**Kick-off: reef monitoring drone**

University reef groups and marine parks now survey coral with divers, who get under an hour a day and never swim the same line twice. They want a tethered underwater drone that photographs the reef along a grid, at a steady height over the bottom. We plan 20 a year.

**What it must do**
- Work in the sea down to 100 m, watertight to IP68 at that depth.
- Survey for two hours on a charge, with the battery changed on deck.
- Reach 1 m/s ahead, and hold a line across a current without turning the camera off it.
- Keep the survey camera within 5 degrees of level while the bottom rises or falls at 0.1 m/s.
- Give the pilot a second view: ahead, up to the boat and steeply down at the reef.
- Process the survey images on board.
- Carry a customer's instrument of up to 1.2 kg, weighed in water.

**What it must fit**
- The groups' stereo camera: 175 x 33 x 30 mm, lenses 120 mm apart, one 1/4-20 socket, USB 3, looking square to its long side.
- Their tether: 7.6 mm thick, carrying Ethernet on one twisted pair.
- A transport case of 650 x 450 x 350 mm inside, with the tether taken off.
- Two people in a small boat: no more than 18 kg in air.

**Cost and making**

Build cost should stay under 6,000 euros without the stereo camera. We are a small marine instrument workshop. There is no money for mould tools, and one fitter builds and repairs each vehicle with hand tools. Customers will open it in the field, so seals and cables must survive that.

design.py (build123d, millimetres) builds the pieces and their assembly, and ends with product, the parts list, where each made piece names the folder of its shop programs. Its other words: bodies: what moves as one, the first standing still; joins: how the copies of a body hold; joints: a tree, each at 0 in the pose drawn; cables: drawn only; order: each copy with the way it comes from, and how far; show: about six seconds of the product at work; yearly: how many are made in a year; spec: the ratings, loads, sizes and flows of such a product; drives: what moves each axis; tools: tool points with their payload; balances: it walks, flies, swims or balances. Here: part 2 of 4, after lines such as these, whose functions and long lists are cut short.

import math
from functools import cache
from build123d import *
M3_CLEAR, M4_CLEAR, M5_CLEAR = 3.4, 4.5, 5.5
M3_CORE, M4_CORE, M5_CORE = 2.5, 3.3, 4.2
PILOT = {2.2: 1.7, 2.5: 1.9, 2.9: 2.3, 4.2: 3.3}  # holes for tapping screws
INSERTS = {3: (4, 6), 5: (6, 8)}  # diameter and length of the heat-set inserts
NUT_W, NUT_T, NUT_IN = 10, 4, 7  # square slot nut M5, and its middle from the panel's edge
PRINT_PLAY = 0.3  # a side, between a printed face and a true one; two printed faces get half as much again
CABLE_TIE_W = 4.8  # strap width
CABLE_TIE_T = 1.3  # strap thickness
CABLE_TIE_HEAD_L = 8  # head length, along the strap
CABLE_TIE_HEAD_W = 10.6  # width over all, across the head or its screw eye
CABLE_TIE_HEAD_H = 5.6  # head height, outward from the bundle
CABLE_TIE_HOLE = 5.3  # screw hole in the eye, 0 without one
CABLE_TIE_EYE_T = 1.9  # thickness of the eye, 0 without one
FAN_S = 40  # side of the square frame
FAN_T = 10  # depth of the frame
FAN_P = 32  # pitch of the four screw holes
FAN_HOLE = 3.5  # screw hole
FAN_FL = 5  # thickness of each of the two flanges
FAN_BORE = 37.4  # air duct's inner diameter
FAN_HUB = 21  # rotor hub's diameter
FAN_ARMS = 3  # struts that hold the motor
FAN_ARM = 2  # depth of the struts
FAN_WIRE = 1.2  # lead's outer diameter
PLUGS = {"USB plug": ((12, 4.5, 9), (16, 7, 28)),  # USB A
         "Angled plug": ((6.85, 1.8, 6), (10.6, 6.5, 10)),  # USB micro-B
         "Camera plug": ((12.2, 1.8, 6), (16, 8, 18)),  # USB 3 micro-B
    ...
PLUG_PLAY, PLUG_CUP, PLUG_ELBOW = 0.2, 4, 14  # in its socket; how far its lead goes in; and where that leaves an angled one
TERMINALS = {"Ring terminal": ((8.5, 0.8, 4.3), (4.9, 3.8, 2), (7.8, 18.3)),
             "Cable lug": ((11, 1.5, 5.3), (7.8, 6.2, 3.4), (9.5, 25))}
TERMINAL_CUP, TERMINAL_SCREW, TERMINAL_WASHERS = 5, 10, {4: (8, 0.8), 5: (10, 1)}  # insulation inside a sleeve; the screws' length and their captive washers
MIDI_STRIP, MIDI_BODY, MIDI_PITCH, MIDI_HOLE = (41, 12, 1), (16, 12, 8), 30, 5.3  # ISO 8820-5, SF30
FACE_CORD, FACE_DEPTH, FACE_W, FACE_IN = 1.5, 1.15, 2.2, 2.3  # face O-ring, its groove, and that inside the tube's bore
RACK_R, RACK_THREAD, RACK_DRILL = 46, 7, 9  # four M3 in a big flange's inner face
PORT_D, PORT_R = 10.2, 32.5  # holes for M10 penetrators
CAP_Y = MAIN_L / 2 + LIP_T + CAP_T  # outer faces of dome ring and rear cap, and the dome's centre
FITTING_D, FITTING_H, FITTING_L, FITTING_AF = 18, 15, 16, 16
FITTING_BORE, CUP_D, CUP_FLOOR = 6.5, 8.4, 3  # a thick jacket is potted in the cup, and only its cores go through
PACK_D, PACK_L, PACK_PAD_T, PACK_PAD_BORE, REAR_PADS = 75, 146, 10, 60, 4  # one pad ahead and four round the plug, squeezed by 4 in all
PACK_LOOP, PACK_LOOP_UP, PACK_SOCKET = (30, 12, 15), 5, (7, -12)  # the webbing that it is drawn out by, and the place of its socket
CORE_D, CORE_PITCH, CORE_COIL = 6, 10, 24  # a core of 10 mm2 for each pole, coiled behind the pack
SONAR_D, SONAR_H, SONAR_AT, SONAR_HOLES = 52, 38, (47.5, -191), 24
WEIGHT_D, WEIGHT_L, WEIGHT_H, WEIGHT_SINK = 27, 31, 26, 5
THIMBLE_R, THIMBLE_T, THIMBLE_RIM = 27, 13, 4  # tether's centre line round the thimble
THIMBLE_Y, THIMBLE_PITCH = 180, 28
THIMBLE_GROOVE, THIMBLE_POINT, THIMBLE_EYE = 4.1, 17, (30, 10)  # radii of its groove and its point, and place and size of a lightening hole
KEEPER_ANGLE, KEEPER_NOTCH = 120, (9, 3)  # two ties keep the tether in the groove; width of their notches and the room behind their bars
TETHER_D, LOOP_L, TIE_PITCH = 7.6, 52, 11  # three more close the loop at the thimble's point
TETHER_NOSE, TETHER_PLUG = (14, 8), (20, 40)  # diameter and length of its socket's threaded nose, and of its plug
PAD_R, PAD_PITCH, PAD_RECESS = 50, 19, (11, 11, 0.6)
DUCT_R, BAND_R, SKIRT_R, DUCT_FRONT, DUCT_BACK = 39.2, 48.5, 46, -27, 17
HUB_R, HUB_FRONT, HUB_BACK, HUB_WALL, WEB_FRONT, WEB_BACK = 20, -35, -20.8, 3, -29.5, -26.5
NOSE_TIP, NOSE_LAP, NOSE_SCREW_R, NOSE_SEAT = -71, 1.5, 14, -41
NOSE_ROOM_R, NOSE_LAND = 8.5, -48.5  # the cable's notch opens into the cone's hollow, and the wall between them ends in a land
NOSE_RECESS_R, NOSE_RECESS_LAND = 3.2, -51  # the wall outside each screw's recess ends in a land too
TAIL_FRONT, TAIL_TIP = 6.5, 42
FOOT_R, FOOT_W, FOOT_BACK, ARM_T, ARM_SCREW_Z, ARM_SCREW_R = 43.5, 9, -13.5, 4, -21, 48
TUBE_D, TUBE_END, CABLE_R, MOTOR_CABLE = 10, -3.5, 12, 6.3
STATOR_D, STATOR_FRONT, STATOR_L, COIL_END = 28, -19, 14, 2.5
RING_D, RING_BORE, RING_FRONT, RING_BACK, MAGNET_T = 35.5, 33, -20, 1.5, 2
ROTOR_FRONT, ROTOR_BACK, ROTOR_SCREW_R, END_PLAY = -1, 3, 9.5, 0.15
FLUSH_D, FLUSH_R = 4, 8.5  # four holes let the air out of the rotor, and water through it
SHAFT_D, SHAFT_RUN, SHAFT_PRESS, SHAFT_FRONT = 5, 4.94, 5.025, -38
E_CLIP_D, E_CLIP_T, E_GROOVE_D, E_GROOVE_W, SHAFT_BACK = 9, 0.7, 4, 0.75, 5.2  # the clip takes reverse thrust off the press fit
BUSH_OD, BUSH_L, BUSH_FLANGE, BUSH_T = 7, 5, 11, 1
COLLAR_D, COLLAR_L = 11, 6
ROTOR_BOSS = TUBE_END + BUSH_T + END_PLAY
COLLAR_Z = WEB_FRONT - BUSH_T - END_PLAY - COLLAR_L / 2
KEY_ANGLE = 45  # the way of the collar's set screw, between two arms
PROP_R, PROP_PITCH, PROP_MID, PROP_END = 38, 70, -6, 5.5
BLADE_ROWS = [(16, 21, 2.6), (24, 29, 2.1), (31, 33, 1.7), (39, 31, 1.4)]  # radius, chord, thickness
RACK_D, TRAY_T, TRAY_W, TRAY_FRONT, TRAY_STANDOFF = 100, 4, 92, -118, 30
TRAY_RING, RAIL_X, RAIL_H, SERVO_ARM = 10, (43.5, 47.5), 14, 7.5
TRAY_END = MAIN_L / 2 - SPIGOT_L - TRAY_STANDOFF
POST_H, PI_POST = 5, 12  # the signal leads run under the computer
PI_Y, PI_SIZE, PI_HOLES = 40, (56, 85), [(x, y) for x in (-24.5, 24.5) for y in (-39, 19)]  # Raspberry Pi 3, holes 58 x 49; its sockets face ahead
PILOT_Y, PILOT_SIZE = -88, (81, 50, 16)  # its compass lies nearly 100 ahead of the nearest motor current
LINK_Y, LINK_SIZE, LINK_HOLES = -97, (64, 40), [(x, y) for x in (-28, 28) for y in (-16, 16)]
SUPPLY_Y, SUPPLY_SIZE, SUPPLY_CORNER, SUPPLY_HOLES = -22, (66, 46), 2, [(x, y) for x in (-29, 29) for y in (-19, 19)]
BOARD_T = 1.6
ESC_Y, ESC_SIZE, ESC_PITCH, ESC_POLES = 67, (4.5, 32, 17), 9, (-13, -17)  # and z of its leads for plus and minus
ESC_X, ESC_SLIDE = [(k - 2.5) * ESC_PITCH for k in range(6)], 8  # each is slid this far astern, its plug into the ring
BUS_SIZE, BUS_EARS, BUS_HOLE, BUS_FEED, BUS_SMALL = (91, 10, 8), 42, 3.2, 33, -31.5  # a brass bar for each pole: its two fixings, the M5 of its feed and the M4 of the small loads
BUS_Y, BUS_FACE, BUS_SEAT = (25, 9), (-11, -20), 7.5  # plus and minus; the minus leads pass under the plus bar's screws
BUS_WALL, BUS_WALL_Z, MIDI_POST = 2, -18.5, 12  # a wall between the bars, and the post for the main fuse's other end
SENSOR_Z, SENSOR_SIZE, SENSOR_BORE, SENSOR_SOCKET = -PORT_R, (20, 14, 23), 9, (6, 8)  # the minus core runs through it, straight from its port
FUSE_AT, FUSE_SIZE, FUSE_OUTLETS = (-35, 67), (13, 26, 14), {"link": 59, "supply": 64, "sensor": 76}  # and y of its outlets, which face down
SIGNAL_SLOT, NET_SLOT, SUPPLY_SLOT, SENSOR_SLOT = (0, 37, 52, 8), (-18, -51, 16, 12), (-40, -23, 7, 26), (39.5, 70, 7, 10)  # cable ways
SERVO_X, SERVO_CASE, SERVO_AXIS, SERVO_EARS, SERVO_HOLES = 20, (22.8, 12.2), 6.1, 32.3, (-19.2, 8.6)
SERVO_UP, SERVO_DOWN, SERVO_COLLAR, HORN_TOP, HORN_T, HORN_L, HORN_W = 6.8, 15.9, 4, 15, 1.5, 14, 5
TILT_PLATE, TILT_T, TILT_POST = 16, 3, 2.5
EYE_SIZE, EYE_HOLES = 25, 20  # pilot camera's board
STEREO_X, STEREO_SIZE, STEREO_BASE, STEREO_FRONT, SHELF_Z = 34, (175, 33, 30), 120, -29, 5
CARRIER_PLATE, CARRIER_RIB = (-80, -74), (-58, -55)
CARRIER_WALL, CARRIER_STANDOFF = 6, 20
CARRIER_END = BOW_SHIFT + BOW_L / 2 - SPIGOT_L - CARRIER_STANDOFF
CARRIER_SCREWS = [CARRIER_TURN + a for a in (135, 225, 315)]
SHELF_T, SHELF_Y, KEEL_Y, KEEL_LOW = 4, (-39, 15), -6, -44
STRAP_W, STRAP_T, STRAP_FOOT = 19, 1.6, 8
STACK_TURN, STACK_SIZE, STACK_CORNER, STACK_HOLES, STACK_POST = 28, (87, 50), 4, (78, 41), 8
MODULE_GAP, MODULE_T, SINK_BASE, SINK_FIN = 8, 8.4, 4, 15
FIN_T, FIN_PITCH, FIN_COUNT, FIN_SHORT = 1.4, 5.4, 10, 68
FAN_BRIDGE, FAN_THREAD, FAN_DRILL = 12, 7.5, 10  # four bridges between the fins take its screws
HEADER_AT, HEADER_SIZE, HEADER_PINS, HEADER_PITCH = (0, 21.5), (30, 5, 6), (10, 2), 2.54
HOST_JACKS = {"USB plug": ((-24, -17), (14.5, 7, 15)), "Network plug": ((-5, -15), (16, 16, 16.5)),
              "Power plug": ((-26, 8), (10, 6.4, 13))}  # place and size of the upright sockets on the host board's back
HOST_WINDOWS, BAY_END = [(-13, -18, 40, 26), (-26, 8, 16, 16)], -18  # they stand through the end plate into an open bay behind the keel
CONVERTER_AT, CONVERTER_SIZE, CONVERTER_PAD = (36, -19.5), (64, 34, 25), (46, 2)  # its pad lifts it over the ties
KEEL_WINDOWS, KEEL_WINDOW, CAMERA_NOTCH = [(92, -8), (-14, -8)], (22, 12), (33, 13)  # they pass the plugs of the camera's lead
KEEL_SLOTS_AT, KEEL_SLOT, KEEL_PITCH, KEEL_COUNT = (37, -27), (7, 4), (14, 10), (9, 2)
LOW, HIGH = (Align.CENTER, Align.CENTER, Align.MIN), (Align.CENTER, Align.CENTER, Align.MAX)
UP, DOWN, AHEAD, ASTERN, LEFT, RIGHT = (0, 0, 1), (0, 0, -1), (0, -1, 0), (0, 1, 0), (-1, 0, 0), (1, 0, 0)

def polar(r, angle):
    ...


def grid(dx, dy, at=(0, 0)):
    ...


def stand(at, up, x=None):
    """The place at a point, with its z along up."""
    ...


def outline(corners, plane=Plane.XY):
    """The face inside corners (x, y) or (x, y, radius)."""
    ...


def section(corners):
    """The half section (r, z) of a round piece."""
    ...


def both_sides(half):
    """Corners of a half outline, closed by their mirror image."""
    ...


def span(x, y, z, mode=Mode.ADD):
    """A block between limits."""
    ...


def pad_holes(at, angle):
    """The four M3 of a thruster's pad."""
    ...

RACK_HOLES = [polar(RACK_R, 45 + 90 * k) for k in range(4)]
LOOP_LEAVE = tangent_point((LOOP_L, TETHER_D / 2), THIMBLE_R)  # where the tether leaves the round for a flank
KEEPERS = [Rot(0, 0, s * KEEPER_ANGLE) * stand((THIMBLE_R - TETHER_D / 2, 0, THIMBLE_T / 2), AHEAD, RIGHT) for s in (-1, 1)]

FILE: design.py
def make_thimble():
    """A teardrop that points to +x, grooved all round; each keeper tie goes round the tether and a bar in a notch."""
    rim, floor, flank = THIMBLE_R + THIMBLE_RIM, THIMBLE_R - THIMBLE_GROOVE, math.degrees(math.atan2(*LOOP_LEAVE[::-1]))
    low, high = THIMBLE_T / 2 - THIMBLE_GROOVE, THIMBLE_T / 2 + THIMBLE_GROOVE
    groove = section([(floor, low, THIMBLE_GROOVE - 0.1), (rim + 1, low), (rim + 1, high), (floor, high, THIMBLE_GROOVE - 0.1)])
    width, room = KEEPER_NOTCH
    with BuildPart() as thimble:
        with BuildSketch():
            Circle(rim)
            add(outline([(0, 0), polar(rim, -flank), (rim / polar(1, flank)[0], 0, THIMBLE_POINT), polar(rim, flank)]))
        extrude(amount=THIMBLE_T)
        fillet(thimble.edges().group_by(Axis.Z)[0] + thimble.edges().group_by(Axis.Z)[-1], 1)
        with Locations(*KEEPERS):
            Box(2 * (TETHER_D + room), 2 * THIMBLE_T, width, mode=Mode.SUBTRACT)
            with Locations((-TETHER_D / 2, 0)):
                Cylinder(TETHER_D / 2 - 0.1, width + 2)
        revolve(Rot(0, 0, flank) * groove, Axis.Z, 360 - 2 * flank, mode=Mode.SUBTRACT)
        for s in (-1, 1):
            extrude(Rot(0, 0, s * flank) * groove, amount=LOOP_L, dir=polar(1, s * (flank - 90)), mode=Mode.SUBTRACT)
        with GridLocations(THIMBLE_PITCH, 1, 2, 1):
            Hole(M5_CLEAR / 2)
        with Locations((THIMBLE_EYE[0], 0)):
            Hole(THIMBLE_EYE[1] / 2)
    return thimble.part


# ================================================================ thruster; its mouldings are printed in this small lot
PAD_INSERTS = [stand((PAD_R, y, z), RIGHT) for y, z in pad_holes((0, 0), 0)]
ARM_SCREWS = [Rot(0, 0, 90 * k) * stand((ARM_SCREW_R, 0, ARM_SCREW_Z), RIGHT) for k in range(4)]
NOSE_SCREWS = [(0, s * NOSE_SCREW_R) for s in (-1, 1)]
ROTOR_SCREWS = [(s * ROTOR_SCREW_R, 0) for s in (-1, 1)]
FLUSH_HOLES = [polar(FLUSH_R, 45 + 90 * k) for k in range(4)]


def ogive(base, shoulder, tip):
    """Half section of a cone that leaves the hub's diameter without a kink."""
    length = tip - shoulder
    radius = (HUB_R ** 2 + length ** 2) / (2 * HUB_R)
    with BuildSketch(Plane.XZ) as cone:
        with BuildLine():
            Polyline((0, tip), (0, base), (HUB_R, base), (HUB_R, shoulder))
            ThreePointArc((HUB_R, shoulder), (HUB_R - radius + math.sqrt(radius ** 2 - length ** 2 / 4), shoulder + length / 2), (0, tip))
        make_face()
    return cone.sketch.face()


def make_nozzle():
    with BuildPart() as nozzle:
        revolve(section([(DUCT_R, -19, 17), (45.6, DUCT_FRONT - 0.6, 2.4), (BAND_R, DUCT_FRONT + 1, 2), (BAND_R, -13, 8), (SKIRT_R, -7, 8),
                         (SKIRT_R, DUCT_BACK, 1.2), (43, DUCT_BACK, 1.2), (DUCT_R, 9, 16)]), Axis.Z)
        extrude(outline([(0, 17, 9), (-16, 0, 7), (-6.5, -12, 8), (-7, -26, 5.5), (7, -26, 5.5), (6.5, -12, 8), (16, 0, 7)], Plane.YZ.offset(PAD_R)),
                amount=PAD_R - DUCT_R - 4.5, dir=LEFT)  # mounting pad
        revolve(ogive(TAIL_FRONT, TAIL_FRONT + 5, TAIL_TIP), Axis.Z)
        for k in range(4):  # vanes that carry the tail cone
            across = Plane(origin=(0, 0, (TAIL_FRONT + DUCT_BACK) / 2), x_dir=UP, z_dir=(*polar(1, 45 + 90 * k), 0))
            with BuildSketch(across.offset(HUB_R - 2)):
                Ellipse((DUCT_BACK - TAIL_FRONT) / 2 - 0.6, 1.7)
            extrude(amount=SKIRT_R - HUB_R + 0.5)
        revolve(section([(0, TAIL_FRONT), (HUB_R - 2.5, TAIL_FRONT), (HUB_R - 2.5, TAIL_FRONT + 12, 8), (0, TAIL_TIP - 9)]), Axis.Z, mode=Mode.SUBTRACT)
        with PolarLocations(FOOT_R - 5, 4):
            with Locations((0, 0, FOOT_BACK)):
                Box(10, FOOT_W + 3 * PRINT_PLAY, 20, align=HIGH, mode=Mode.SUBTRACT)  # recesses for the arms
        with Locations(*ARM_SCREWS):
            CounterSinkHole(2.7 / 2, 5 / 2, 6, counter_sink_angle=90)
            Cylinder(5.2 / 2, 4, align=LOW, mode=Mode.SUBTRACT)
        with Locations(*ARM_SCREWS[1:]):
            Box(16, 16, 1, align=LOW, mode=Mode.SUBTRACT)  # flats round the screw heads
        with Locations(stand((PAD_R, 0, 0), RIGHT, UP)):
            Box(*PAD_RECESS, align=HIGH, mode=Mode.SUBTRACT)
        with Locations(*PAD_INSERTS):
            Hole(INSERTS[3][0] / 2, INSERTS[3][1] + 2.5)
    return nozzle.part


def make_motor_base(stock=0):
    """stock: what is left a side on the stator's seat and in the bore, to be cut after printing."""
    inside, rebate, seat = HUB_R - HUB_WALL, HUB_FRONT + NOSE_LAP, TUBE_D / 2 + stock
    with BuildPart() as base:
        revolve(section([(0, WEB_FRONT), (6.5, WEB_FRONT), (6.5, HUB_FRONT), (8, HUB_FRONT), (8, WEB_FRONT), (inside, WEB_FRONT), (inside, HUB_FRONT),
                         (HUB_R - 1.5, HUB_FRONT), (HUB_R - 1.5, rebate), (HUB_R, rebate), (HUB_R, HUB_BACK), (inside, HUB_BACK), (inside, WEB_BACK),
                         (6, WEB_BACK), (6, STATOR_FRONT), (seat, STATOR_FRONT), (seat, TUBE_END - 0.4 - stock), (TUBE_D / 2 - 0.4, TUBE_END), (0, TUBE_END)]), Axis.Z)
        with BuildPart(mode=Mode.PRIVATE) as arm:
            for r, front, back in ((HUB_R - 1.5, rebate + 0.2, HUB_BACK - 0.3), (FOOT_R - 3, -25, -16)):
                with BuildSketch(Plane.YZ.offset(r)):
                    with Locations((0, (front + back) / 2)):
                        Ellipse(ARM_T / 2, (back - front) / 2)
            loft()
            span((DUCT_R + 0.2, FOOT_R), (-FOOT_W / 2, FOOT_W / 2), (-25.5, FOOT_BACK))
            with Locations(stand((FOOT_R, 0, ARM_SCREW_Z), RIGHT)):
                Cylinder(2.6, 9.5, align=HIGH)
                Hole(PILOT[2.5] / 2, 8.3)
        with PolarLocations(0, 4):
            add(arm.part)
        with Locations(*[(x, y, HUB_FRONT) for x, y in NOSE_SCREWS]):
            Cylinder(3.4, WEB_BACK + 2 - HUB_FRONT, align=LOW)
        with Locations(*[stand((x, y, HUB_FRONT), DOWN) for x, y in NOSE_SCREWS]):
            Hole(PILOT[2.9] / 2, 9)
        Hole(BUSH_OD / 2 - stock)  # reamed H7 in one pass for both bushes
        with Locations((CABLE_R, 0, 0)):
            Hole(MOTOR_CABLE / 2 + 0.4)
        with Locations(Rot(0, 0, KEY_ANGLE) * Pos(HUB_R / 2 + 3, 0, COLLAR_Z + 2)):
            Box(HUB_R - 2, 4, 6, align=HIGH, mode=Mode.SUBTRACT)  # way for the collar's key
    return base.part


def make_nose_cone():
    with BuildPart() as cone:
        revolve(ogive(HUB_FRONT + NOSE_LAP, HUB_FRONT - 6, NOSE_TIP), Axis.Z)
        with Locations((0, 0, HUB_FRONT)):
            Cylinder(HUB_R - 1.5 + 1.5 * PRINT_PLAY, NOSE_LAP, align=LOW, mode=Mode.SUBTRACT)
        revolve(section([(0, HUB_FRONT), (NOSE_ROOM_R, HUB_FRONT), (NOSE_ROOM_R, NOSE_TIP + 17, 6), (0, NOSE_TIP + 9)]), Axis.Z, mode=Mode.SUBTRACT)
        with Locations(*[(x, y, NOSE_SEAT) for x, y in NOSE_SCREWS]):
            Hole(3.2 / 2)
            Cylinder(NOSE_RECESS_R, 30, align=HIGH, mode=Mode.SUBTRACT)
        for s in (-1, 1):
            span((-NOSE_RECESS_R, NOSE_RECESS_R), (s * NOSE_SCREW_R, s * HUB_R), (NOSE_TIP, NOSE_RECESS_LAND), Mode.SUBTRACT)
        notch = [(7, HUB_FRONT + 2), (7, HUB_FRONT - 13, 24), (HUB_R + 4, HUB_FRONT - 27), (HUB_R + 4, HUB_FRONT + 2)]
        half = MOTOR_CABLE / 2 + 0.6
        extrude(section(notch), amount=half, both=True, mode=Mode.SUBTRACT)
        span((0, HUB_R), (-half, half), (NOSE_LAND, HUB_FRONT), Mode.SUBTRACT)
    return cone.part


def propeller(hand):
    """hand: 1 for a right-handed screw, -1 for a left-handed one."""
    with BuildPart() as blade:
        for r, chord, thickness in BLADE_ROWS:
            with BuildSketch(Plane.YZ.offset(r)):
                with Locations((0, PROP_MID)):
                    SlotOverall(chord, thickness, rotation=hand * math.degrees(math.atan(PROP_PITCH / (2 * math.pi * r))))
        loft()
        Cylinder(PROP_R, 60, mode=Mode.INTERSECT)
    with BuildPart() as prop:
        with Locations((0, 0, RING_FRONT)):
            Cylinder(HUB_R, PROP_END - RING_FRONT, align=LOW)
        with PolarLocations(0, 3, start_angle=30):
            add(blade.part)
        bore = RING_D / 2 + PRINT_PLAY
        revolve(section([(0, RING_FRONT), (bore + 0.5, RING_FRONT), (bore, RING_FRONT + 0.5), (bore, ROTOR_BACK), (0, ROTOR_BACK)]), Axis.Z, mode=Mode.SUBTRACT)
        with Locations(*ROTOR_SCREWS):
            Hole(M3_CLEAR / 2)
        with Locations(*FLUSH_HOLES):
            Hole(FLUSH_D / 2)
        Hole(E_CLIP_D / 2 + 0.5)
    return prop.part


def make_right_propeller():
    return propeller(1)


def make_left_propeller():
    return propeller(-1)


ROTOR_SPIGOT, ROTOR_BOSS_D = RING_BORE - 0.05, BUSH_FLANGE


def make_rotor_base():
    with BuildPart() as base:
        revolve(section([(SHAFT_D / 2, ROTOR_BOSS), (ROTOR_BOSS_D / 2, ROTOR_BOSS), (ROTOR_BOSS_D / 2, ROTOR_FRONT), (ROTOR_SPIGOT / 2 - 0.4, ROTOR_FRONT),
                         (ROTOR_SPIGOT / 2, ROTOR_FRONT + 0.4), (ROTOR_SPIGOT / 2, RING_BACK), (RING_D / 2, RING_BACK), (RING_D / 2, ROTOR_BACK),
                         (SHAFT_D / 2, ROTOR_BACK)]), Axis.Z)
        with Locations(*ROTOR_SCREWS):
            Hole(3 / 2)  # M3
        with Locations(*FLUSH_HOLES):
            Hole(FLUSH_D / 2)
    return base.part


def make_shaft():
    with BuildPart() as shaft:
        revolve(section([(0, SHAFT_FRONT), (SHAFT_RUN / 2 - 0.4, SHAFT_FRONT), (SHAFT_RUN / 2, SHAFT_FRONT + 0.4), (SHAFT_RUN / 2, ROTOR_BOSS),
                         (SHAFT_PRESS / 2, ROTOR_BOSS + 0.5), (SHAFT_PRESS / 2, ROTOR_BACK), (E_GROOVE_D / 2, ROTOR_BACK), (E_GROOVE_D / 2, ROTOR_BACK + E_GROOVE_W),
                         (SHAFT_PRESS / 2, ROTOR_BACK + E_GROOVE_W), (SHAFT_PRESS / 2, SHAFT_BACK - 0.3), (SHAFT_PRESS / 2 - 0.3, SHAFT_BACK), (0, SHAFT_BACK)]), Axis.Z)
    return shaft.part


def make_stator():
    with BuildPart() as stator:
        with BuildSketch(Plane.XY.offset(STATOR_FRONT)):
            Circle(STATOR_D / 2)
            Circle(STATOR_D / 2 - 1.2, mode=Mode.SUBTRACT)
            with PolarLocations(STATOR_D / 2, 9, start_angle=20):
                Rectangle(4, 1.6, mode=Mode.SUBTRACT)
            with PolarLocations(9.5, 9):
                Rectangle(7, 2.6)
            Circle(7.2)
            Circle(TUBE_D / 2 + 0.03, mode=Mode.SUBTRACT)
        extrude(amount=STATOR_L)
        for k in range(9):  # coils, sealed in epoxy
            with BuildSketch(Plane(origin=(*polar(8, 40 * k), STATOR_FRONT + STATOR_L / 2), x_dir=UP, z_dir=(*polar(1, 40 * k), 0))):
                SlotOverall(STATOR_L + 2 * COIL_END, 5.4)
            extrude(amount=4.3)
    return stator.part


def make_magnet_ring():
    with BuildPart() as ring:
        with Locations((0, 0, RING_FRONT)):
            Cylinder(RING_D / 2, RING_BACK - RING_FRONT, align=LOW)
        Hole(RING_BORE / 2)
        with BuildSketch(Plane.XY.offset(STATOR_FRONT)):
            with PolarLocations(RING_BORE / 2 - MAGNET_T / 2 + 0.1, 12):
                Rectangle(MAGNET_T + 0.2, 6.2)
        extrude(amount=STATOR_L)
    return ring.part


def make_bush():
    with BuildPart() as bush:
        revolve(section([(SHAFT_D / 2, BUSH_T - BUSH_L), (BUSH_OD / 2 - 0.3, BUSH_T - BUSH_L), (BUSH_OD / 2, BUSH_T - BUSH_L + 0.5), (BUSH_OD / 2, 0),
                         (BUSH_FLANGE / 2, 0), (BUSH_FLANGE / 2, BUSH_T), (SHAFT_D / 2 + 0.3, BUSH_T), (SHAFT_D / 2, BUSH_T - 0.3)]), Axis.Z)
    return bush.part


def make_e_clip():
    with BuildPart() as clip:
        Cylinder(E_CLIP_D / 2, E_CLIP_T, align=LOW)
        Hole(E_GROOVE_D / 2)
        span((0, E_CLIP_D), (-1.67, 1.67), (0, E_CLIP_T), Mode.SUBTRACT)
    return clip.part


def make_collar():
    with BuildPart() as collar:
        Cylinder(COLLAR_D / 2, COLLAR_L)
        chamfer(collar.edges().filter_by(GeomType.CIRCLE), 0.3)
        Hole(SHAFT_D / 2)
        with Locations(stand((COLLAR_D / 2, 0, 0), RIGHT)):
            Hole(3 / 2, COLLAR_D / 2)  # M3
    return collar.part


# ================================================================ inside the main housing
def posts(holes, y):
    return [(hx, y + hy) for hx, hy in holes]


def bulkhead(y):
    """The plane across the housing at y, with x right and y up; it faces ahead."""
    return Plane.XZ.offset(-y)


BUS_SCREWS = [(s * BUS_EARS, y, z) for y, z in zip(BUS_Y, BUS_FACE) for s in (-1, 1)]
BUS_WAYS = [*ESC_X, BUS_SMALL]  # its M4
MIDI_END = (BUS_FEED, BUS_Y[0] + MIDI_PITCH, BUS_FACE[0])
PI_POSTS = [(x, PI_Y - y) for x, y in PI_HOLES]


def make_tray():
    with BuildPart() as tray:
        span((-TRAY_W / 2, TRAY_W / 2), (TRAY_FRONT, TRAY_END), (-TRAY_T / 2, TRAY_T / 2))
        for s in (-1, 1):  # rails, for it hangs from the ring alone while the tube is off
            span([s * x for x in RAIL_X], (TRAY_FRONT, TRAY_END), (-TRAY_T / 2, RAIL_H))
        with BuildSketch(bulkhead(TRAY_END)):  # rear ring, on the standoffs
            Circle(RACK_D / 2)
            Circle(RACK_R - 4, mode=Mode.SUBTRACT)
            with Locations(*RACK_HOLES):
                Circle(M3_CLEAR / 2, mode=Mode.SUBTRACT)
        extrude(amount=TRAY_RING)
        with BuildSketch(bulkhead(TRAY_FRONT)):  # front bulkhead, with four kidney windows and notches for the driver
            Circle(RACK_D / 2)
            for k in range(4):
                SlotArc(Edge.make_three_point_arc(*(polar(31, 90 * k + 45 + f * 22) for f in (-1, 0, 1))), 13, mode=Mode.SUBTRACT)
            with PolarLocations(RACK_R + 2, 4, start_angle=45):
                SlotOverall(12, 8, mode=Mode.SUBTRACT)
        extrude(amount=TRAY_T)
        mid = -CAP_Y + SERVO_CASE[0] / 2 - SERVO_AXIS
        extrude(outline([(TRAY_FRONT, -14), (TRAY_FRONT, 14), (mid + 19, 9.5, 20), (mid - 18, 9.5, 3), (mid - 18, -9.5, 3), (mid + 19, -9.5, 20)], Plane.YZ.offset(SERVO_X)),
                amount=SERVO_ARM, dir=RIGHT)  # servo arm
        extrude(outline([(SERVO_X + 1, TRAY_FRONT), (SERVO_X + 1, mid + 18), (SERVO_X + 18, TRAY_FRONT - TRAY_T), (SERVO_X + 18, TRAY_FRONT)]), amount=1.5, both=True)
        with Locations((SERVO_X, mid, 0)):
            Box(2 * SERVO_ARM + 1, SERVO_CASE[0] + 2 * PRINT_PLAY, SERVO_CASE[1] + 2 * PRINT_PLAY, mode=Mode.SUBTRACT)
        with Locations(*[stand((SERVO_X, -CAP_Y - x, 0), LEFT) for x in SERVO_HOLES]):
            Hole(PILOT[2.2] / 2, SERVO_ARM + 1)
        for x in ESC_X:  # a rib for each speed controller
            span((x - ESC_SIZE[0] / 2 - 2, x - ESC_SIZE[0] / 2), (ESC_Y - ESC_SIZE[1] / 2, ESC_Y + ESC_SIZE[1] / 2 - ESC_SLIDE), (-TRAY_T / 2 - 12, 0))
        for places, way, screw, height in ((PI_POSTS, UP, 2.2, PI_POST), (posts(LINK_HOLES, LINK_Y) + posts(SUPPLY_HOLES, SUPPLY_Y), DOWN, 2.9, POST_H)):
            with Locations(*[stand((x, y, way[2] * (TRAY_T / 2 + height)), way) for x, y in places]):
                Cylinder(screw + 0.5, height, align=HIGH)
                Hole(PILOT[screw] / 2, POST_H + TRAY_T - 1.2)
        for x, y, z in BUS_SCREWS:  # a seat under each end of a bus bar
            with Locations(stand((x, y, z + BUS_SIZE[2]), DOWN, RIGHT)):
                Box(BUS_SEAT, BUS_SIZE[1], BUS_SIZE[1], align=HIGH)
                Hole(PILOT[2.9] / 2, BUS_SIZE[1])
        with Locations((0, sum(BUS_Y) / 2, 0)):
            Box(BUS_SIZE[0], BUS_WALL, -BUS_WALL_Z, align=HIGH)
        with Locations(stand(MIDI_END, DOWN)):
            Cylinder(MIDI_POST / 2, -MIDI_END[2], align=HIGH)
            Hole(INSERTS[5][0] / 2, INSERTS[5][1] + 1.5)
        with Locations((0, TRAY_END - TRAY_RING / 2, SENSOR_Z)):  # the power sensor's seat in the ring
            Box(SENSOR_SIZE[0] + 2 * PRINT_PLAY, TRAY_RING, SENSOR_SIZE[2], mode=Mode.SUBTRACT)
        for x, y, w, h in (SIGNAL_SLOT, NET_SLOT, SUPPLY_SLOT, SENSOR_SLOT):
            with BuildSketch():
                with Locations((x, y)):
                    RectangleRounded(w, h, 3)
            extrude(amount=TRAY_T / 2, both=True, mode=Mode.SUBTRACT)
    return tray.part


def make_bus_bar():
    """Its terminals lie on z = 0."""
    with BuildPart() as bar:
        Box(*BUS_SIZE, align=HIGH)
        with Locations(*[(x, 0) for x in BUS_WAYS]):
            Hole(4 / 2)  # M4
        with Locations((BUS_FEED, 0)):
            Hole(5 / 2)  # M5
        with GridLocations(2 * BUS_EARS, 1, 2, 1):
            Hole(BUS_HOLE / 2)
    return bar.part


def horn_shape(play):
    with BuildSketch() as horn:
        Circle(3.6 + play)
        SlotArc(Edge.make_line((0, 0), (HORN_W / 2 - HORN_L, 0)), HORN_W + 2 * play)
    return horn.face()


TILT_FACE = TILT_PLATE + TILT_T + TILT_POST  # the pilot camera's board, from the tilt axis


def make_tilt_bracket():
    """In the servo's coordinates: it turns about z, and the camera looks along x."""
    with BuildPart() as bracket:
        extrude(outline([(-HORN_L - 2, -6, 5), (TILT_PLATE + 1, -6), (TILT_PLATE + 1, 6), (-HORN_L - 2, 6, 5)], Plane.XY.offset(HORN_TOP - HORN_T)), amount=HORN_T + TILT_T, dir=UP)
        extrude(Pos(0, 0, HORN_TOP) * horn_shape(PRINT_PLAY), amount=HORN_T, dir=DOWN, mode=Mode.SUBTRACT)  # keyed on the horn
        Hole(2.3 / 2)
        with BuildSketch(Plane.YZ.offset(TILT_PLATE)):
            with Locations((0, SERVO_X)):
                RectangleRounded(EYE_SIZE + 1, EYE_SIZE + 1, 3)
            with Locations((0, SERVO_X + 6)):
                SlotOverall(14, 5, mode=Mode.SUBTRACT)  # plug
        extrude(amount=TILT_T)
        with Locations(*[stand((TILT_FACE, y, z), RIGHT) for y, z in grid(EYE_HOLES, EYE_HOLES, (0, SERVO_X))]):
            Cylinder(2.4, TILT_POST, align=HIGH)
            Hole(PILOT[2.2] / 2, TILT_POST + TILT_T)
    return bracket.part


def make_supply_board():
    with BuildPart() as board:
        with BuildSketch():
            RectangleRounded(*SUPPLY_SIZE, SUPPLY_CORNER)
            with Locations(*SUPPLY_HOLES):
                Circle(3.2 / 2, mode=Mode.SUBTRACT)
        extrude(amount=BOARD_T)
    return board.part


# ================================================================ inside the bow housing
def ahead(r, angle):
    """(y, z) at an angle above the way ahead."""
    y, z = polar(r, angle)
    return -y, z


STACK = stand((CARRIER_PLATE[0], 0, 0), LEFT, (0, *ahead(1, -STACK_TURN)))  # the computer's place on the carrier's end plate
STEREO_Y = STEREO_FRONT + STEREO_SIZE[1] / 2
STRAP_REACH = STEREO_SIZE[1] / 2 + STRAP_T + STRAP_FOOT / 2
STRAP_SCREWS = [(STEREO_X, STEREO_Y + s * STRAP_REACH) for s in (-1, 1)]
BOW_LEAD = 252  # the port of the bow cable, from ahead


def make_carrier():
    x0, x1 = CARRIER_PLATE[1], CARRIER_END - CARRIER_WALL
    keel_back = KEEL_Y + TRAY_T
    with BuildPart() as carrier:
        for left, right in (CARRIER_PLATE, CARRIER_RIB):
            with BuildSketch(Plane.YZ.offset(left)):
                Circle(RACK_D / 2)
                for angle in CARRIER_SCREWS:  # way for the driver
                    SlotArc(Edge.make_line(ahead(RACK_R, angle), ahead(RACK_R + 8, angle)), 8, mode=Mode.SUBTRACT)
                with Locations(ahead(PORT_R, BOW_LEAD)):
                    Circle(6.5, mode=Mode.SUBTRACT)
            extrude(amount=right - left)
        with BuildSketch(Plane(STACK)):
            for x, y, w, h in HOST_WINDOWS:
                with Locations((x, y)):
                    RectangleRounded(w, h, 3)
        extrude(amount=CARRIER_PLATE[0] - x0, mode=Mode.SUBTRACT)
        with BuildSketch(Plane.YZ.offset(x1)):  # end wall, cut away for the camera and its plug
            Circle(RACK_D / 2)
            with Locations((STEREO_FRONT + STEREO_SIZE[1] + 1, SHELF_Z), CAMERA_NOTCH):
                Rectangle(RACK_D, RACK_D, align=(Align.MAX, Align.MIN), mode=Mode.SUBTRACT)
            with Locations(*[ahead(RACK_R, angle) for angle in CARRIER_SCREWS]):
                Circle(M3_CLEAR / 2, mode=Mode.SUBTRACT)
        extrude(amount=CARRIER_WALL)
        span((x0, x1), SHELF_Y, (SHELF_Z - SHELF_T, SHELF_Z))
        span((x0, BAY_END), (keel_back, RACK_D), (-RACK_D, RACK_D), Mode.SUBTRACT)  # the bay for plugs and fingers
        span((x0, x1), (KEEL_Y, keel_back), (KEEL_LOW, SHELF_Z))  # keel, with tie slots and two windows for the camera's lead
        with Locations((CONVERTER_AT[0], keel_back + CONVERTER_PAD[1] / 2, CONVERTER_AT[1])):
            Box(*CONVERTER_PAD, CONVERTER_SIZE[2] + 6)
        with BuildSketch(Plane.XZ.offset(-KEEL_Y)):
            with Locations(KEEL_SLOTS_AT):
                with GridLocations(*KEEL_PITCH, *KEEL_COUNT):
                    RectangleRounded(*KEEL_SLOT, 1)
            with Locations(*KEEL_WINDOWS):
                RectangleRounded(*KEEL_WINDOW, 4)
        extrude(amount=-TRAY_T - CONVERTER_PAD[1], mode=Mode.SUBTRACT)
        for x, way in ((CARRIER_RIB[1], 1), (x1, -1)):  # gussets under the shelf
            extrude(outline([(x, SHELF_Z - 1), (x + way * 16, SHELF_Z - 1), (x + way * 16, SHELF_Z - 8), (x, -28)], Plane.XZ.offset(34)), amount=3, dir=ASTERN)
        with Locations((STEREO_X, STEREO_Y, 0)):
            Cylinder(3.3, 2 * SHELF_Z, mode=Mode.SUBTRACT)  # 1/4-20 camera screw
        with Locations(*[(x, y, SHELF_Z) for x, y in STRAP_SCREWS]):
            Cylinder(3.4, 9, align=HIGH)
            Hole(PILOT[2.9] / 2, 9)
        with Locations(*[STACK * Pos(x, y, STACK_POST) for x, y in grid(*STACK_HOLES)]):
            Cylinder(4, STACK_POST + 1, align=HIGH)
            Hole(INSERTS[3][0] / 2, STACK_POST + 2)
    return carrier.part


def make_camera_strap():
    y, top = STEREO_SIZE[1] / 2 + PRINT_PLAY, STEREO_SIZE[2]
    half = [(y, top), (y, 0), (y + STRAP_T + STRAP_FOOT, 0), (y + STRAP_T + STRAP_FOOT, 3), (y + STRAP_T, 3), (y + STRAP_T, top + STRAP_T, 2.6)]
    with BuildPart() as strap:
        extrude(outline(both_sides(half), Plane.YZ), amount=STRAP_W / 2, both=True)
        with GridLocations(1, 2 * STRAP_REACH, 1, 2):
            Hole(3.2 / 2)
    return strap.part

def fins():
    """Each fin's place across the sink, and its length; the outer two on each side make room for the screws."""
    return [((k - (FIN_COUNT - 1) / 2) * FIN_PITCH, STACK_SIZE[0] if 1 < k < FIN_COUNT - 2 else FIN_SHORT) for k in range(FIN_COUNT)]


FAN_HOLES = grid(FAN_P, FAN_P)
BRIDGE_Y = round(FAN_P / 2 / FIN_PITCH) * FIN_PITCH  # the slot that a fan screw falls in


def make_heat_sink():
    with BuildPart() as sink:
        with BuildSketch():
            RectangleRounded(*STACK_SIZE, STACK_CORNER)
        extrude(amount=SINK_BASE)
        for y, length in fins():
            with Locations((0, y, SINK_BASE)):
                Box(length, FIN_T, SINK_FIN, align=LOW)
        with BuildSketch(Plane.XY.offset(SINK_BASE)):
            with GridLocations(FAN_P, 2 * BRIDGE_Y, 2, 2):
                Rectangle(FAN_BRIDGE, FIN_PITCH)
                with GridLocations(FAN_BRIDGE, 1, 2, 1):
                    Circle((FIN_PITCH - FIN_T) / 2, mode=Mode.SUBTRACT)
        extrude(amount=SINK_FIN)
        with Locations(*grid(*STACK_HOLES)):
            Hole(M3_CLEAR / 2)
        with Locations(*[(x, y, SINK_BASE + SINK_FIN) for x, y in FAN_HOLES]):
            Hole(3 / 2, FAN_THREAD)  # M3
            Hole(M3_CORE / 2, FAN_DRILL)
    return sink.part


# ================================================================ standard parts
def hexagon(across, z0, z1, mode=Mode.ADD):
    corner = across / math.sqrt(3)
    extrude(outline([polar(corner, 60 * k) for k in range(6)], Plane.XY.offset(z0)), amount=z1 - z0, dir=UP, mode=mode)


def make_screw(kind, d, length):
    """A socket, button, pan, countersunk or set screw; the head bears on z = 0."""
    r, lead = d / 2, 0.12 * d
    shank = [(0, -length), (r - lead, -length), (r, lead - length)]
    point = [(0, -length), (0.1 * d, -length), (r, 0.8 * d - length)]
    half, key, top = {
        "socket": (shank + [(r, 0), (0.75 * d + 0.5, 0), (0.75 * d + 0.5, d, 0.1 * d), (0, d)], 0.8 * d, d),
        "button": (shank + [(r, 0), (0.95 * d, 0), (0.95 * d, 0.1 * d), (0.5 * d, 0.55 * d, 0.2 * d), (0, 0.55 * d)], 0.62 * d, 0.55 * d),
        "pan": (point + [(r, 0), (0.95 * d, 0), (0.95 * d, 0.8 * d, 0.4 * d), (0, 0.8 * d)], 0.7 * d, 0.8 * d),
        "sunk": (point + [(r, -r), (d, 0), (0, 0)], 0.7 * d, 0),
        "set": (shank + [(r, 0), (0, 0)], 0.5 * d, 0)}[kind]
    with BuildPart() as screw:
        revolve(section(half), Axis.Z)
        hexagon(key, top - 0.4 * d, top, Mode.SUBTRACT)
    return screw.part


def make_terminal_screw(d):
    """Its captive spring washer bears on z = 0."""
    outside, t = TERMINAL_WASHERS[d]
    with BuildPart() as screw:
        Cylinder(outside / 2, t, align=LOW)
        with Locations((0, 0, t)):
            add(make_screw("button", d, TERMINAL_SCREW))
    return screw.part


def make_terminal(kind):
    """Its palm lies on z = 0, and its lead leaves along x."""
    (width, t, hole), (sleeve, bore, axis), (near, far) = TERMINALS[kind]
    with BuildPart() as terminal:
        with BuildSketch():
            Circle(width / 2)
            Rectangle(near + 1, 0.8 * sleeve, align=(Align.MIN, Align.CENTER))
            Circle(hole / 2, mode=Mode.SUBTRACT)
        extrude(amount=t)
        with Locations(stand((far, 0, axis), RIGHT)):
            Cylinder(sleeve / 2, far - near, align=HIGH)
            Hole(bore / 2, TERMINAL_CUP)
    return terminal.part


def make_main_fuse():
    """Its tabs lie on z = 0."""
    length, width, t = MIDI_STRIP
    with BuildPart() as fuse:
        with BuildSketch():
            RectangleRounded(length, width, 3)
            with GridLocations(MIDI_PITCH, 1, 2, 1):
                Circle(MIDI_HOLE / 2, mode=Mode.SUBTRACT)
        extrude(amount=t)
        with Locations((0, 0, t / 2)):
            Box(*MIDI_BODY)
    return fuse.part


def make_insert(d):
    with BuildPart() as insert:
        Cylinder(INSERTS[d][0] / 2, INSERTS[d][1], align=HIGH)
        Hole(d / 2)
    return insert.part


def make_nut(d, across, height, collar=0):
    with BuildPart() as nut:
        hexagon(across, 0, height)
        if collar:
            Cylinder(0.46 * across, height + collar, align=LOW)
        Hole(d / 2)
    return nut.part


def make_slot_nut():
    with BuildPart() as nut:
        Box(NUT_W, NUT_W, NUT_T)
        Hole(5 / 2)
    return nut.part


def make_o_ring(bore, cord):
    with BuildPart() as ring:
        Torus((bore + cord) / 2, cord / 2)
    return ring.part


def make_standoff(length):
    with BuildPart() as standoff:
        hexagon(5.5, 0, length)
        Cylinder(3 / 2, 6, align=HIGH)
        with Locations((0, 0, length)):
            Hole(3 / 2, 7)
    return standoff.part


def make_fitting(bore=0, cup=0, plug=False, sensor=False, nose=False):
    """A penetrator, blank, vent, depth sensor or tether socket: an M10 bolt with an O-ring groove under its head."""
    r = FITTING_D / 2
    with BuildPart() as fitting:
        revolve(section([(0, -FITTING_L), (4.2, -FITTING_L), (5, 0.8 - FITTING_L), (5, FACE_DEPTH), (7.1, FACE_DEPTH), (7.1, 0), (r, 0),
                         (r, FITTING_H, 3), (0, FITTING_H)]), Axis.Z)
        with GridLocations(1, FITTING_AF + 4, 1, 2):
            Box(FITTING_D, 4, FITTING_H, align=LOW, mode=Mode.SUBTRACT)  # spanner flats
        if bore:
            Hole(bore / 2)
        if cup:
            with Locations((0, 0, FITTING_H)):
                Hole(cup / 2, FITTING_H - CUP_FLOOR)
        if plug:
            with Locations((0, 0, FITTING_H)):
                Cylinder(5.5, 5, align=LOW)
        if sensor:
            with Locations((0, 0, FITTING_H)):
                Hole(1.6, 4)
            with Locations((0, 0, -FITTING_L)):
                Box(4, 3, 6, mode=Mode.SUBTRACT)  # socket
        if nose:
            with Locations((0, 0, FITTING_H - 3)):
                Cylinder(TETHER_NOSE[0] / 2, TETHER_NOSE[1] + 3, align=LOW)
            with Locations(stand((0, 0, -FITTING_L), DOWN)):
                Hole(FITTING_BORE / 2, FITTING_L + CUP_FLOOR)  # the pair is potted in from behind
    return fitting.part


def make_tether_plug():
    """It stands on the head of its socket, z = 0, and its sleeve is screwed over the nose."""
    d, length = TETHER_PLUG
    with BuildPart() as plug:
        Cylinder(d / 2, length, align=LOW)
        chamfer(plug.edges().group_by(Axis.Z)[-1], 2)
        with Locations(stand((0, 0, 0), DOWN)):
            Hole(TETHER_NOSE[0] / 2, TETHER_NOSE[1] + 0.5)
        with Locations((0, 0, length)):
            Hole(TETHER_D / 2, PLUG_CUP)
    return plug.part


def make_row_tie(d, spread, over=0):
    """Drawn tight round a row of cables that run along z; spread lies between the outer two, and over is the thickness of what they are tied to."""
    with BuildPart() as tie:
        with BuildSketch():
            with Locations((0, -over / 2)):
                RectangleRounded(spread + d + 2 * CABLE_TIE_T, d + over + 2 * CABLE_TIE_T, d / 2 + 1)
            with Locations((0, -over / 2 - 0.05)):
                RectangleRounded(spread + d - 0.2, d + over - 0.1, d / 2 - 0.2, mode=Mode.SUBTRACT)
        extrude(amount=CABLE_TIE_W / 2, both=True)
        with Locations((0, (d + CABLE_TIE_HEAD_H) / 2)):
            Box(CABLE_TIE_HEAD_L, CABLE_TIE_HEAD_H, CABLE_TIE_HEAD_L)
        with Locations((0, d / 2 + CABLE_TIE_T + CABLE_TIE_HEAD_H / 2)):
            Box(2 * CABLE_TIE_T, CABLE_TIE_HEAD_H, CABLE_TIE_W + 0.6, mode=Mode.SUBTRACT)  # the slot for the tail
        with Locations((0, (d + CABLE_TIE_HEAD_H) / 2)):
            Box(CABLE_TIE_T, CABLE_TIE_HEAD_H, CABLE_TIE_W)  # the tail, cut flush
    return tie.part


def eye_tie(screw, bundle):
    """The place of an eye tie under a screw; its cable lies toward the screw's x."""
    return screw * stand((bundle / 2 + CABLE_TIE_HEAD_H + CABLE_TIE_HOLE, 0, (bundle + CABLE_TIE_T + CABLE_TIE_HEAD_L) / 2), RIGHT, UP)


def make_eye_tie(bundle):
    r = bundle / 2
    with BuildPart() as tie:
        with Locations((-r - CABLE_TIE_T / 2, 0, -r - CABLE_TIE_HEAD_H / 2)):
            Box(CABLE_TIE_HEAD_L, CABLE_TIE_HEAD_W, CABLE_TIE_HEAD_H)
            fillet(tie.edges().filter_by(Axis.Z), CABLE_TIE_HEAD_L / 5)
            fillet(tie.faces().sort_by(Axis.Z)[0].edges(), CABLE_TIE_T / 3)
            Box(CABLE_TIE_T * 2, CABLE_TIE_W + 0.6, CABLE_TIE_HEAD_H, mode=Mode.SUBTRACT)  # the slot for the tail
            Box(CABLE_TIE_T, CABLE_TIE_W, CABLE_TIE_HEAD_H)  # the tail, cut flush
        with BuildSketch(Plane.XZ):  # the strap leaves the head sideways and comes back down into it
            Circle(r + CABLE_TIE_T)
            with Locations((-(r + CABLE_TIE_T) / 2, -(r + CABLE_TIE_T) / 2)):
                Rectangle(r + CABLE_TIE_T, r + CABLE_TIE_T)
            Circle(r, mode=Mode.SUBTRACT)
            with Locations((-r / 2, -r / 2)):
                Rectangle(r, r, mode=Mode.SUBTRACT)
        extrude(amount=CABLE_TIE_W / 2, both=True)
        if CABLE_TIE_HOLE:  # the screw eye below the head, its back flush with the head's side, so that the tail runs along the wall
            with BuildSketch(Plane((-r - CABLE_TIE_T / 2 - CABLE_TIE_HEAD_L / 2, 0, -r - CABLE_TIE_HEAD_H - CABLE_TIE_HOLE), (0, 1, 0), (1, 0, 0))):
                Circle(CABLE_TIE_HOLE)
                with Locations((0, CABLE_TIE_HOLE / 2 + 0.5)):
                    Rectangle(1.4 * CABLE_TIE_HOLE, CABLE_TIE_HOLE + 1)
                Circle(CABLE_TIE_HOLE / 2, mode=Mode.SUBTRACT)
            extrude(amount=CABLE_TIE_EYE_T)
    return tie.part


def make_washer(bore, outside, thickness):
    with BuildPart() as washer:
        Cylinder(outside / 2, thickness, align=LOW)
        Hole(bore / 2)
    return washer.part


def make_weight():
    """It hangs under z = 0, lying along y."""
    with BuildPart() as weight:
        with Locations((0, 0, -WEIGHT_H / 2)):
            Cylinder(WEIGHT_D / 2, WEIGHT_L, rotation=(90, 0, 0))
            fillet(weight.edges().filter_by(GeomType.CIRCLE), 1.5)
            Box(WEIGHT_D, WEIGHT_L, WEIGHT_H, mode=Mode.INTERSECT)
        with Locations(stand((0, 0, -WEIGHT_H), DOWN)):
            CounterBoreHole(M4_CLEAR / 2, 4.4, WEIGHT_SINK)
    return weight.part


# ================================================================ bought units
SONAR_LEAD = -12


def make_sonar():
    with BuildPart() as sonar:
        revolve(section([(0, 0), (SONAR_D / 2, 0, 1.5), (SONAR_D / 2, -SONAR_H, 7), (17, -SONAR_H), (17, 0.6 - SONAR_H), (0, 0.6 - SONAR_H)]), Axis.Z)
        with Locations(*grid(SONAR_HOLES, SONAR_HOLES)):
            Hole(3 / 2, 8)  # M3
        with Locations(stand((0, SONAR_D / 2 + 6, SONAR_LEAD), ASTERN)):
            Cylinder(6, 9, align=HIGH)
            Hole(2.5, 6)
    return sonar.part


def plug_sockets(kind, places):
    """Sockets for a plug that stands at each of the places."""
    w, h, length = PLUGS[kind][0]
    with Locations(*places):
        Box(w + PLUG_PLAY, h + PLUG_PLAY, length, align=HIGH, mode=Mode.SUBTRACT)


def lead_ends(kind):
    """Where leads leave a plug's grip."""
    width, _, length = PLUGS[kind][1]
    return {"Angled plug": [stand((PLUG_ELBOW, 0, length - 4), RIGHT)],
            "Battery plug": [stand((-width / 2, 0, (length + s * CORE_PITCH) / 2), LEFT) for s in (-1, 1)]}.get(kind, [Pos(0, 0, length)])


def make_plug(kind, lead):
    """Its grip stands on z = 0, the face of its socket."""
    shell, (w, h, length) = PLUGS[kind]
    with BuildPart() as plug:
        span((-w / 2, PLUG_ELBOW if kind == "Angled plug" else w / 2), (-h / 2, h / 2), (0, length))
        fillet(plug.edges().filter_by(Axis.Z), 1.5)
        Box(*shell, align=HIGH)
        with Locations(*lead_ends(kind)):
            Hole(lead / 2, PLUG_CUP)
    return plug.part


PACK_PLUG = Pos(*PACK_SOCKET)


def make_pack():
    """Its rear face lies on z = 0."""
    reach, width, height = PACK_LOOP
    with BuildPart() as pack:
        Cylinder(PACK_D / 2, PACK_L, align=HIGH)
        fillet(pack.edges().filter_by(GeomType.CIRCLE), 2)
        with BuildSketch(Plane.XZ.offset(-PACK_LOOP_UP)):
            SlotOverall(2 * height + 0.2, reach, rotation=90)
            SlotOverall(2 * height - 2.2, reach - 2.4, rotation=90, mode=Mode.SUBTRACT)
        extrude(amount=width / 2, both=True)
        plug_sockets("Battery plug", [PACK_PLUG])
    return pack.part


def socket(at, way, size, depth=4):
    """A recess for a plug."""
    with Locations(stand(at, way, UP if not way[2] else RIGHT)):
        Box(*size, 2 * depth, mode=Mode.SUBTRACT)


def bare_board(size, holes, hole_d):
    with BuildSketch() as board:
        RectangleRounded(*size, 3)
        with Locations(*holes):
            Circle(hole_d / 2, mode=Mode.SUBTRACT)
    return board.face()


PI_END, PI_NET, PI_USB, PI_POWER, PI_RIBBON = PI_SIZE[1] / 2 + 2, 17.75, (-1, -19), -31.9, (16.5, 2.5)
PI_USB_PLUGS = [stand((x, PI_END, z), ASTERN, RIGHT) for x in PI_USB for z in (5.5, 14)]
PI_NET_PLUG, PI_POWER_PLUG = stand((PI_NET, PI_END, 8), ASTERN, RIGHT), stand((29, PI_POWER, 3.5), RIGHT, ASTERN)


def make_computer():
    with BuildPart() as pi:
        extrude(bare_board(PI_SIZE, PI_HOLES, 2.75), amount=BOARD_T, dir=UP)
        span((PI_NET - 8, PI_NET + 8), (PI_END - 21, PI_END), (BOARD_T, 15))
        plug_sockets("Network plug", [PI_NET_PLUG])
        for x in PI_USB:
            span((x - 7, x + 7), (PI_END - 17, PI_END), (BOARD_T, 17.5))
        plug_sockets("USB plug", PI_USB_PLUGS)
        span((-27, -22), (-35, 15), (BOARD_T, 10))  # pin header
        span((-8, 6), (-22, -8), (BOARD_T, 7))  # processor and its heat sink
        span((22, 29), (PI_POWER - 4, PI_POWER + 4), (BOARD_T, 5.4))
        plug_sockets("Angled plug", [PI_POWER_PLUG])
        span((17, 28), (-18, -3), (BOARD_T, 7))  # HDMI
        span((PI_RIBBON[0] - 11, PI_RIBBON[0] + 11), (PI_RIBBON[1] - 2, PI_RIBBON[1] + 2), (BOARD_T, 7))
        socket((*PI_RIBBON, 7), UP, (17, 1.4), 3)
    return pi.part


PILOT_PORTS, PILOT_SERVO, PIN_PITCH, SIGNAL_Z = {"supply": -34, "depth": -24, "sensor": 36}, (32, -12), 2.54, 6  # along its rear face, and on top
PILOT_PLUG = stand((-PI_USB[1], -5, PILOT_SIZE[2]), UP, ASTERN)


def make_autopilot():
    w, length, h = PILOT_SIZE
    with BuildPart() as pilot:
        with BuildSketch():
            RectangleRounded(w, length, 1.2)
        extrude(amount=h)
        chamfer(pilot.edges().group_by(Axis.Z)[-1], 1)
        socket((0, length / 2, SIGNAL_Z), ASTERN, (8, 6 * PIN_PITCH))  # pins for the speed controllers
        for x in PILOT_PORTS.values():
            socket((x, length / 2, h / 2), ASTERN, (4, 7))
        socket((*PILOT_SERVO, h), UP, (2.6, 8))
        plug_sockets("Angled plug", [PILOT_PLUG])
        with Locations((-8, 0, h)):
            Hole(4, 0.6)  # status lamp
    return pilot.part


LINK_PLUGS, LINK_POLES = {"tether": (4, 4), "bow": (-14, 4)}, (-11, -16)
LINK_NET_PLUG = stand((PI_NET, LINK_SIZE[1] / 2, 8), ASTERN, RIGHT)


def make_tether_link():
    """Its z points down in the housing, and its x to the left."""
    end = LINK_SIZE[1] / 2
    with BuildPart() as link:
        extrude(bare_board(LINK_SIZE, LINK_HOLES, 3.2), amount=BOARD_T, dir=UP)
        span((PI_NET - 7, PI_NET + 7), (end - 21, end), (BOARD_T, 15))
        plug_sockets("Network plug", [LINK_NET_PLUG])
        span((-20, -7), (end - 8, end), (BOARD_T, 11))  # power terminal, for two cores a pole
        for x in LINK_POLES:
            socket((x, end, 6), ASTERN, (4, 3))
        for x, y in LINK_PLUGS.values():
            span((x - 5, x + 5), (y - 4, y + 4), (BOARD_T, 11))
            socket((x, y, 11), UP, (6, 4))
        span((-22, 18), (-17, -4), (BOARD_T, 8))  # line modem
    return link.part


ESC_MOTOR, ESC_SIGNAL = -12.5, -4.2


def make_speed_controller():
    """It hangs under z = 0; its plug for the motor points to +y."""
    t, length, h = ESC_SIZE
    drop = TRAY_T / 2
    with BuildPart() as esc:
        Box(t, length, h, align=HIGH)
        span((-4.2, 4.2), (length / 2 + 0.5, length / 2 + 8), (ESC_MOTOR + drop - 4.5, ESC_MOTOR + drop + 4.5))
        span((-t / 2, t / 2), (0, length / 2 + 1), (ESC_MOTOR + drop - 4.5, ESC_MOTOR + drop + 4.5))
        socket((0, length / 2 + 8, ESC_MOTOR + drop), ASTERN, (6.8, 6.8))
        for z in ESC_POLES:
            socket((0, -length / 2, z + drop), AHEAD, (2.8, 2.8), 3)
        socket((0, -length / 2, ESC_SIGNAL + drop), AHEAD, (2, 2), 3)
    return esc.part


def make_power_sensor():
    """A Hall ring about y, with sockets for the autopilot's lead and for the battery's voltage."""
    with BuildPart() as sensor:
        Box(*SENSOR_SIZE)
        with Locations(stand((0, 0, 0), AHEAD)):
            Hole(SENSOR_BORE / 2)
        for s in (-1, 1):
            socket((s * SENSOR_SOCKET[0], -SENSOR_SIZE[1] / 2, SENSOR_SOCKET[1]), AHEAD, (3, 5))
    return sensor.part


def make_fuse_holder():
    """It hangs under z = 0, and its two blade fuses pull out downward."""
    x, (length, h) = BUS_SMALL - FUSE_AT[0], FUSE_SIZE[1:]
    with BuildPart() as holder:
        Box(*FUSE_SIZE, align=HIGH)
        for s in (-1, 1):
            span((-5.5, -1.7), (s, 12 * s), (-h - 3, -h))
        socket((x, -length / 2, ESC_POLES[0] + TRAY_T / 2), AHEAD, (2.8, 2.8))
        for y in FUSE_OUTLETS.values():
            socket((x, y - FUSE_AT[1], -h), DOWN, (2.3, 2.3))
    return holder.part


def make_pouch(size):
    with BuildPart() as pouch:
        Box(*size)
        fillet(pouch.edges().filter_by(Axis.Y), 1.5)
    return pouch.part


SERVO_LEAD = 4 - SERVO_DOWN


def make_servo_case():
    length, w = SERVO_CASE
    mid = SERVO_AXIS - length / 2
    with BuildPart() as case:
        span((SERVO_AXIS - length, SERVO_AXIS), (-w / 2, w / 2), (-SERVO_DOWN, SERVO_UP))
        span((mid - SERVO_EARS / 2, mid + SERVO_EARS / 2), (-w / 2, w / 2), (0, 2.5))
        with Locations(*[(x, 0) for x in SERVO_HOLES]):
            Hole(2.3 / 2)
        with Locations((0, 0, SERVO_UP)):
            Cylinder(5.8, SERVO_COLLAR, align=LOW)
        with Locations((-6.6, 0, SERVO_UP)):
            Cylinder(2.8, SERVO_COLLAR, align=LOW)
        with Locations((0, 0, SERVO_UP + SERVO_COLLAR)):
            Hole(2.45, 2)
        socket((SERVO_AXIS, 0, SERVO_LEAD), RIGHT, (1.7, 3.9), 1.5)
    return case.part


def make_servo_output():
    with BuildPart() as output:
        with Locations((0, 0, HORN_TOP)):
            Cylinder(2.4, HORN_TOP - SERVO_UP - SERVO_COLLAR + 2, align=HIGH)
            Cylinder(3.6, HORN_TOP - SERVO_UP - SERVO_COLLAR - 0.5, align=HIGH)
        extrude(Pos(0, 0, HORN_TOP) * horn_shape(0), amount=HORN_T, dir=DOWN)
        with Locations((0, 0, HORN_TOP)):
            Hole(2 / 2, 5.8)  # M2
    return output.part


def make_pilot_camera():
    with BuildPart() as camera:
        extrude(bare_board((EYE_SIZE, EYE_SIZE), grid(EYE_HOLES, EYE_HOLES), 2.4), amount=BOARD_T, dir=UP)
        Box(14, 14, 7, align=LOW)
        revolve(section([(0, 7), (6, 7), (6, 12), (7, 12), (7, 17), (5.2, 17), (4, 15.4), (0, 16.4)]), Axis.Z)
        span((4.5, 7.5), (-7, 7), (-2, 0))  # USB plug
    return camera.part


STEREO_PLUG = stand((66, STEREO_SIZE[1] / 2, STEREO_SIZE[2] / 2), ASTERN, RIGHT)


def make_stereo_camera():
    """It stands on z = 0 and looks to -y."""
    length, depth, h = STEREO_SIZE
    with BuildPart() as camera:
        with BuildSketch(Plane.XZ.offset(depth / 2)):
            with Locations((0, h / 2)):
                SlotOverall(length, h)
        extrude(amount=-depth)
        with BuildSketch(Plane.XZ.offset(depth / 2)):
            with Locations((0, h / 2)):
                SlotOverall(length - 3, h - 3)
        extrude(amount=-1, mode=Mode.SUBTRACT)
        with Locations(*[stand((s * STEREO_BASE / 2, 1 - depth / 2, h / 2), AHEAD) for s in (-1, 1)]):
            Hole(7.5, 2)
            with Locations((0, 0, -2)):
                Cone(5.5, 3, 1.5, align=LOW)
        with Locations(stand((0, 0, 0), DOWN)):
            Hole(6.35 / 2, 7)  # 1/4-20
        plug_sockets("Camera plug", [STEREO_PLUG])
    return camera.part


HOST_PLUGS = {kind: stand((*at, -size[2]), DOWN, RIGHT) for kind, (at, size) in HOST_JACKS.items()}
FAN_PLUG = -14  # along the board's edge


def make_host_board():
    with BuildPart() as board:
        extrude(stack_face(), amount=BOARD_T, dir=UP)
        with Locations(*grid(*STACK_HOLES)):
            Cylinder(2.8, BOARD_T + MODULE_GAP, align=LOW)
            Hole(M3_CLEAR / 2)
        span((-27, 27), (6, 20), (BOARD_T, BOARD_T + MODULE_GAP))  # module connector
        with Locations(HEADER_AT):  # pin header
            Box(*HEADER_SIZE, align=HIGH)
        with Locations(stand((HEADER_AT[0], HEADER_AT[1] + HEADER_SIZE[1] / 2, -HEADER_SIZE[2] / 2), ASTERN, RIGHT)):
            with GridLocations(HEADER_PITCH, HEADER_PITCH, *HEADER_PINS):
                Box(1, 1, 3, align=HIGH, mode=Mode.SUBTRACT)
        span((34, 43.5), (-10, 8), (BOARD_T, BOARD_T + 6))
        span((FAN_PLUG - 4, FAN_PLUG + 4), (-STACK_SIZE[1] / 2, -19), (BOARD_T, BOARD_T + 5))
        socket((FAN_PLUG, -STACK_SIZE[1] / 2, BOARD_T + 2.5), AHEAD, (2.6, 5))
        for kind, (at, size) in HOST_JACKS.items():
            with Locations(at):
                Box(*size, align=HIGH)
            plug_sockets(kind, [HOST_PLUGS[kind]])
    return board.part


def stack_face():
    return bare_board(STACK_SIZE, grid(*STACK_HOLES), M3_CLEAR)


def make_graphics_module():
    with BuildPart() as module:
        extrude(stack_face(), amount=MODULE_T, dir=UP)
    return module.part


def make_fan_frame():
    with BuildPart() as frame:
        with BuildSketch(Plane.XY, Plane.XY.offset(FAN_T - FAN_FL)):
            RectangleRounded(FAN_S, FAN_S, (FAN_S - FAN_P) * 0.42)
        extrude(amount=FAN_FL)
        with Locations((0, 0, FAN_T / 2)):
            Cylinder(FAN_S / 2 - 0.2, FAN_T)
            Cylinder(FAN_BORE / 2, FAN_T, mode=Mode.SUBTRACT)
        with Locations((0, 0, FAN_ARM / 2)):
            Cylinder(FAN_HUB / 2, FAN_ARM)  # motor's base, with the circuit board inside
        reach = (FAN_BORE + 1 - FAN_HUB) / 2 + 1
        for k in range(FAN_ARMS):
            with Locations(Location((0, 0, 0), (0, 0, 360 / FAN_ARMS * k - 90)) * Location((FAN_HUB / 2 - 1 + reach / 2, 0, FAN_ARM / 2))):
                Box(reach, 2 * FAN_WIRE + 1.4, FAN_ARM)
        with Locations(*[(x, y, FAN_T / 2) for x in (-FAN_P / 2, FAN_P / 2) for y in (-FAN_P / 2, FAN_P / 2)]):
            Cylinder(FAN_HOLE / 2, FAN_T, mode=Mode.SUBTRACT)
        with Locations((0, -FAN_HUB / 2 + 1 - FAN_S / 2, FAN_WIRE / 2)):
            Box(2 * FAN_WIRE + 0.1, FAN_S, FAN_WIRE + 0.1, mode=Mode.SUBTRACT)  # the leads' channel, out through the flange
    return frame.part
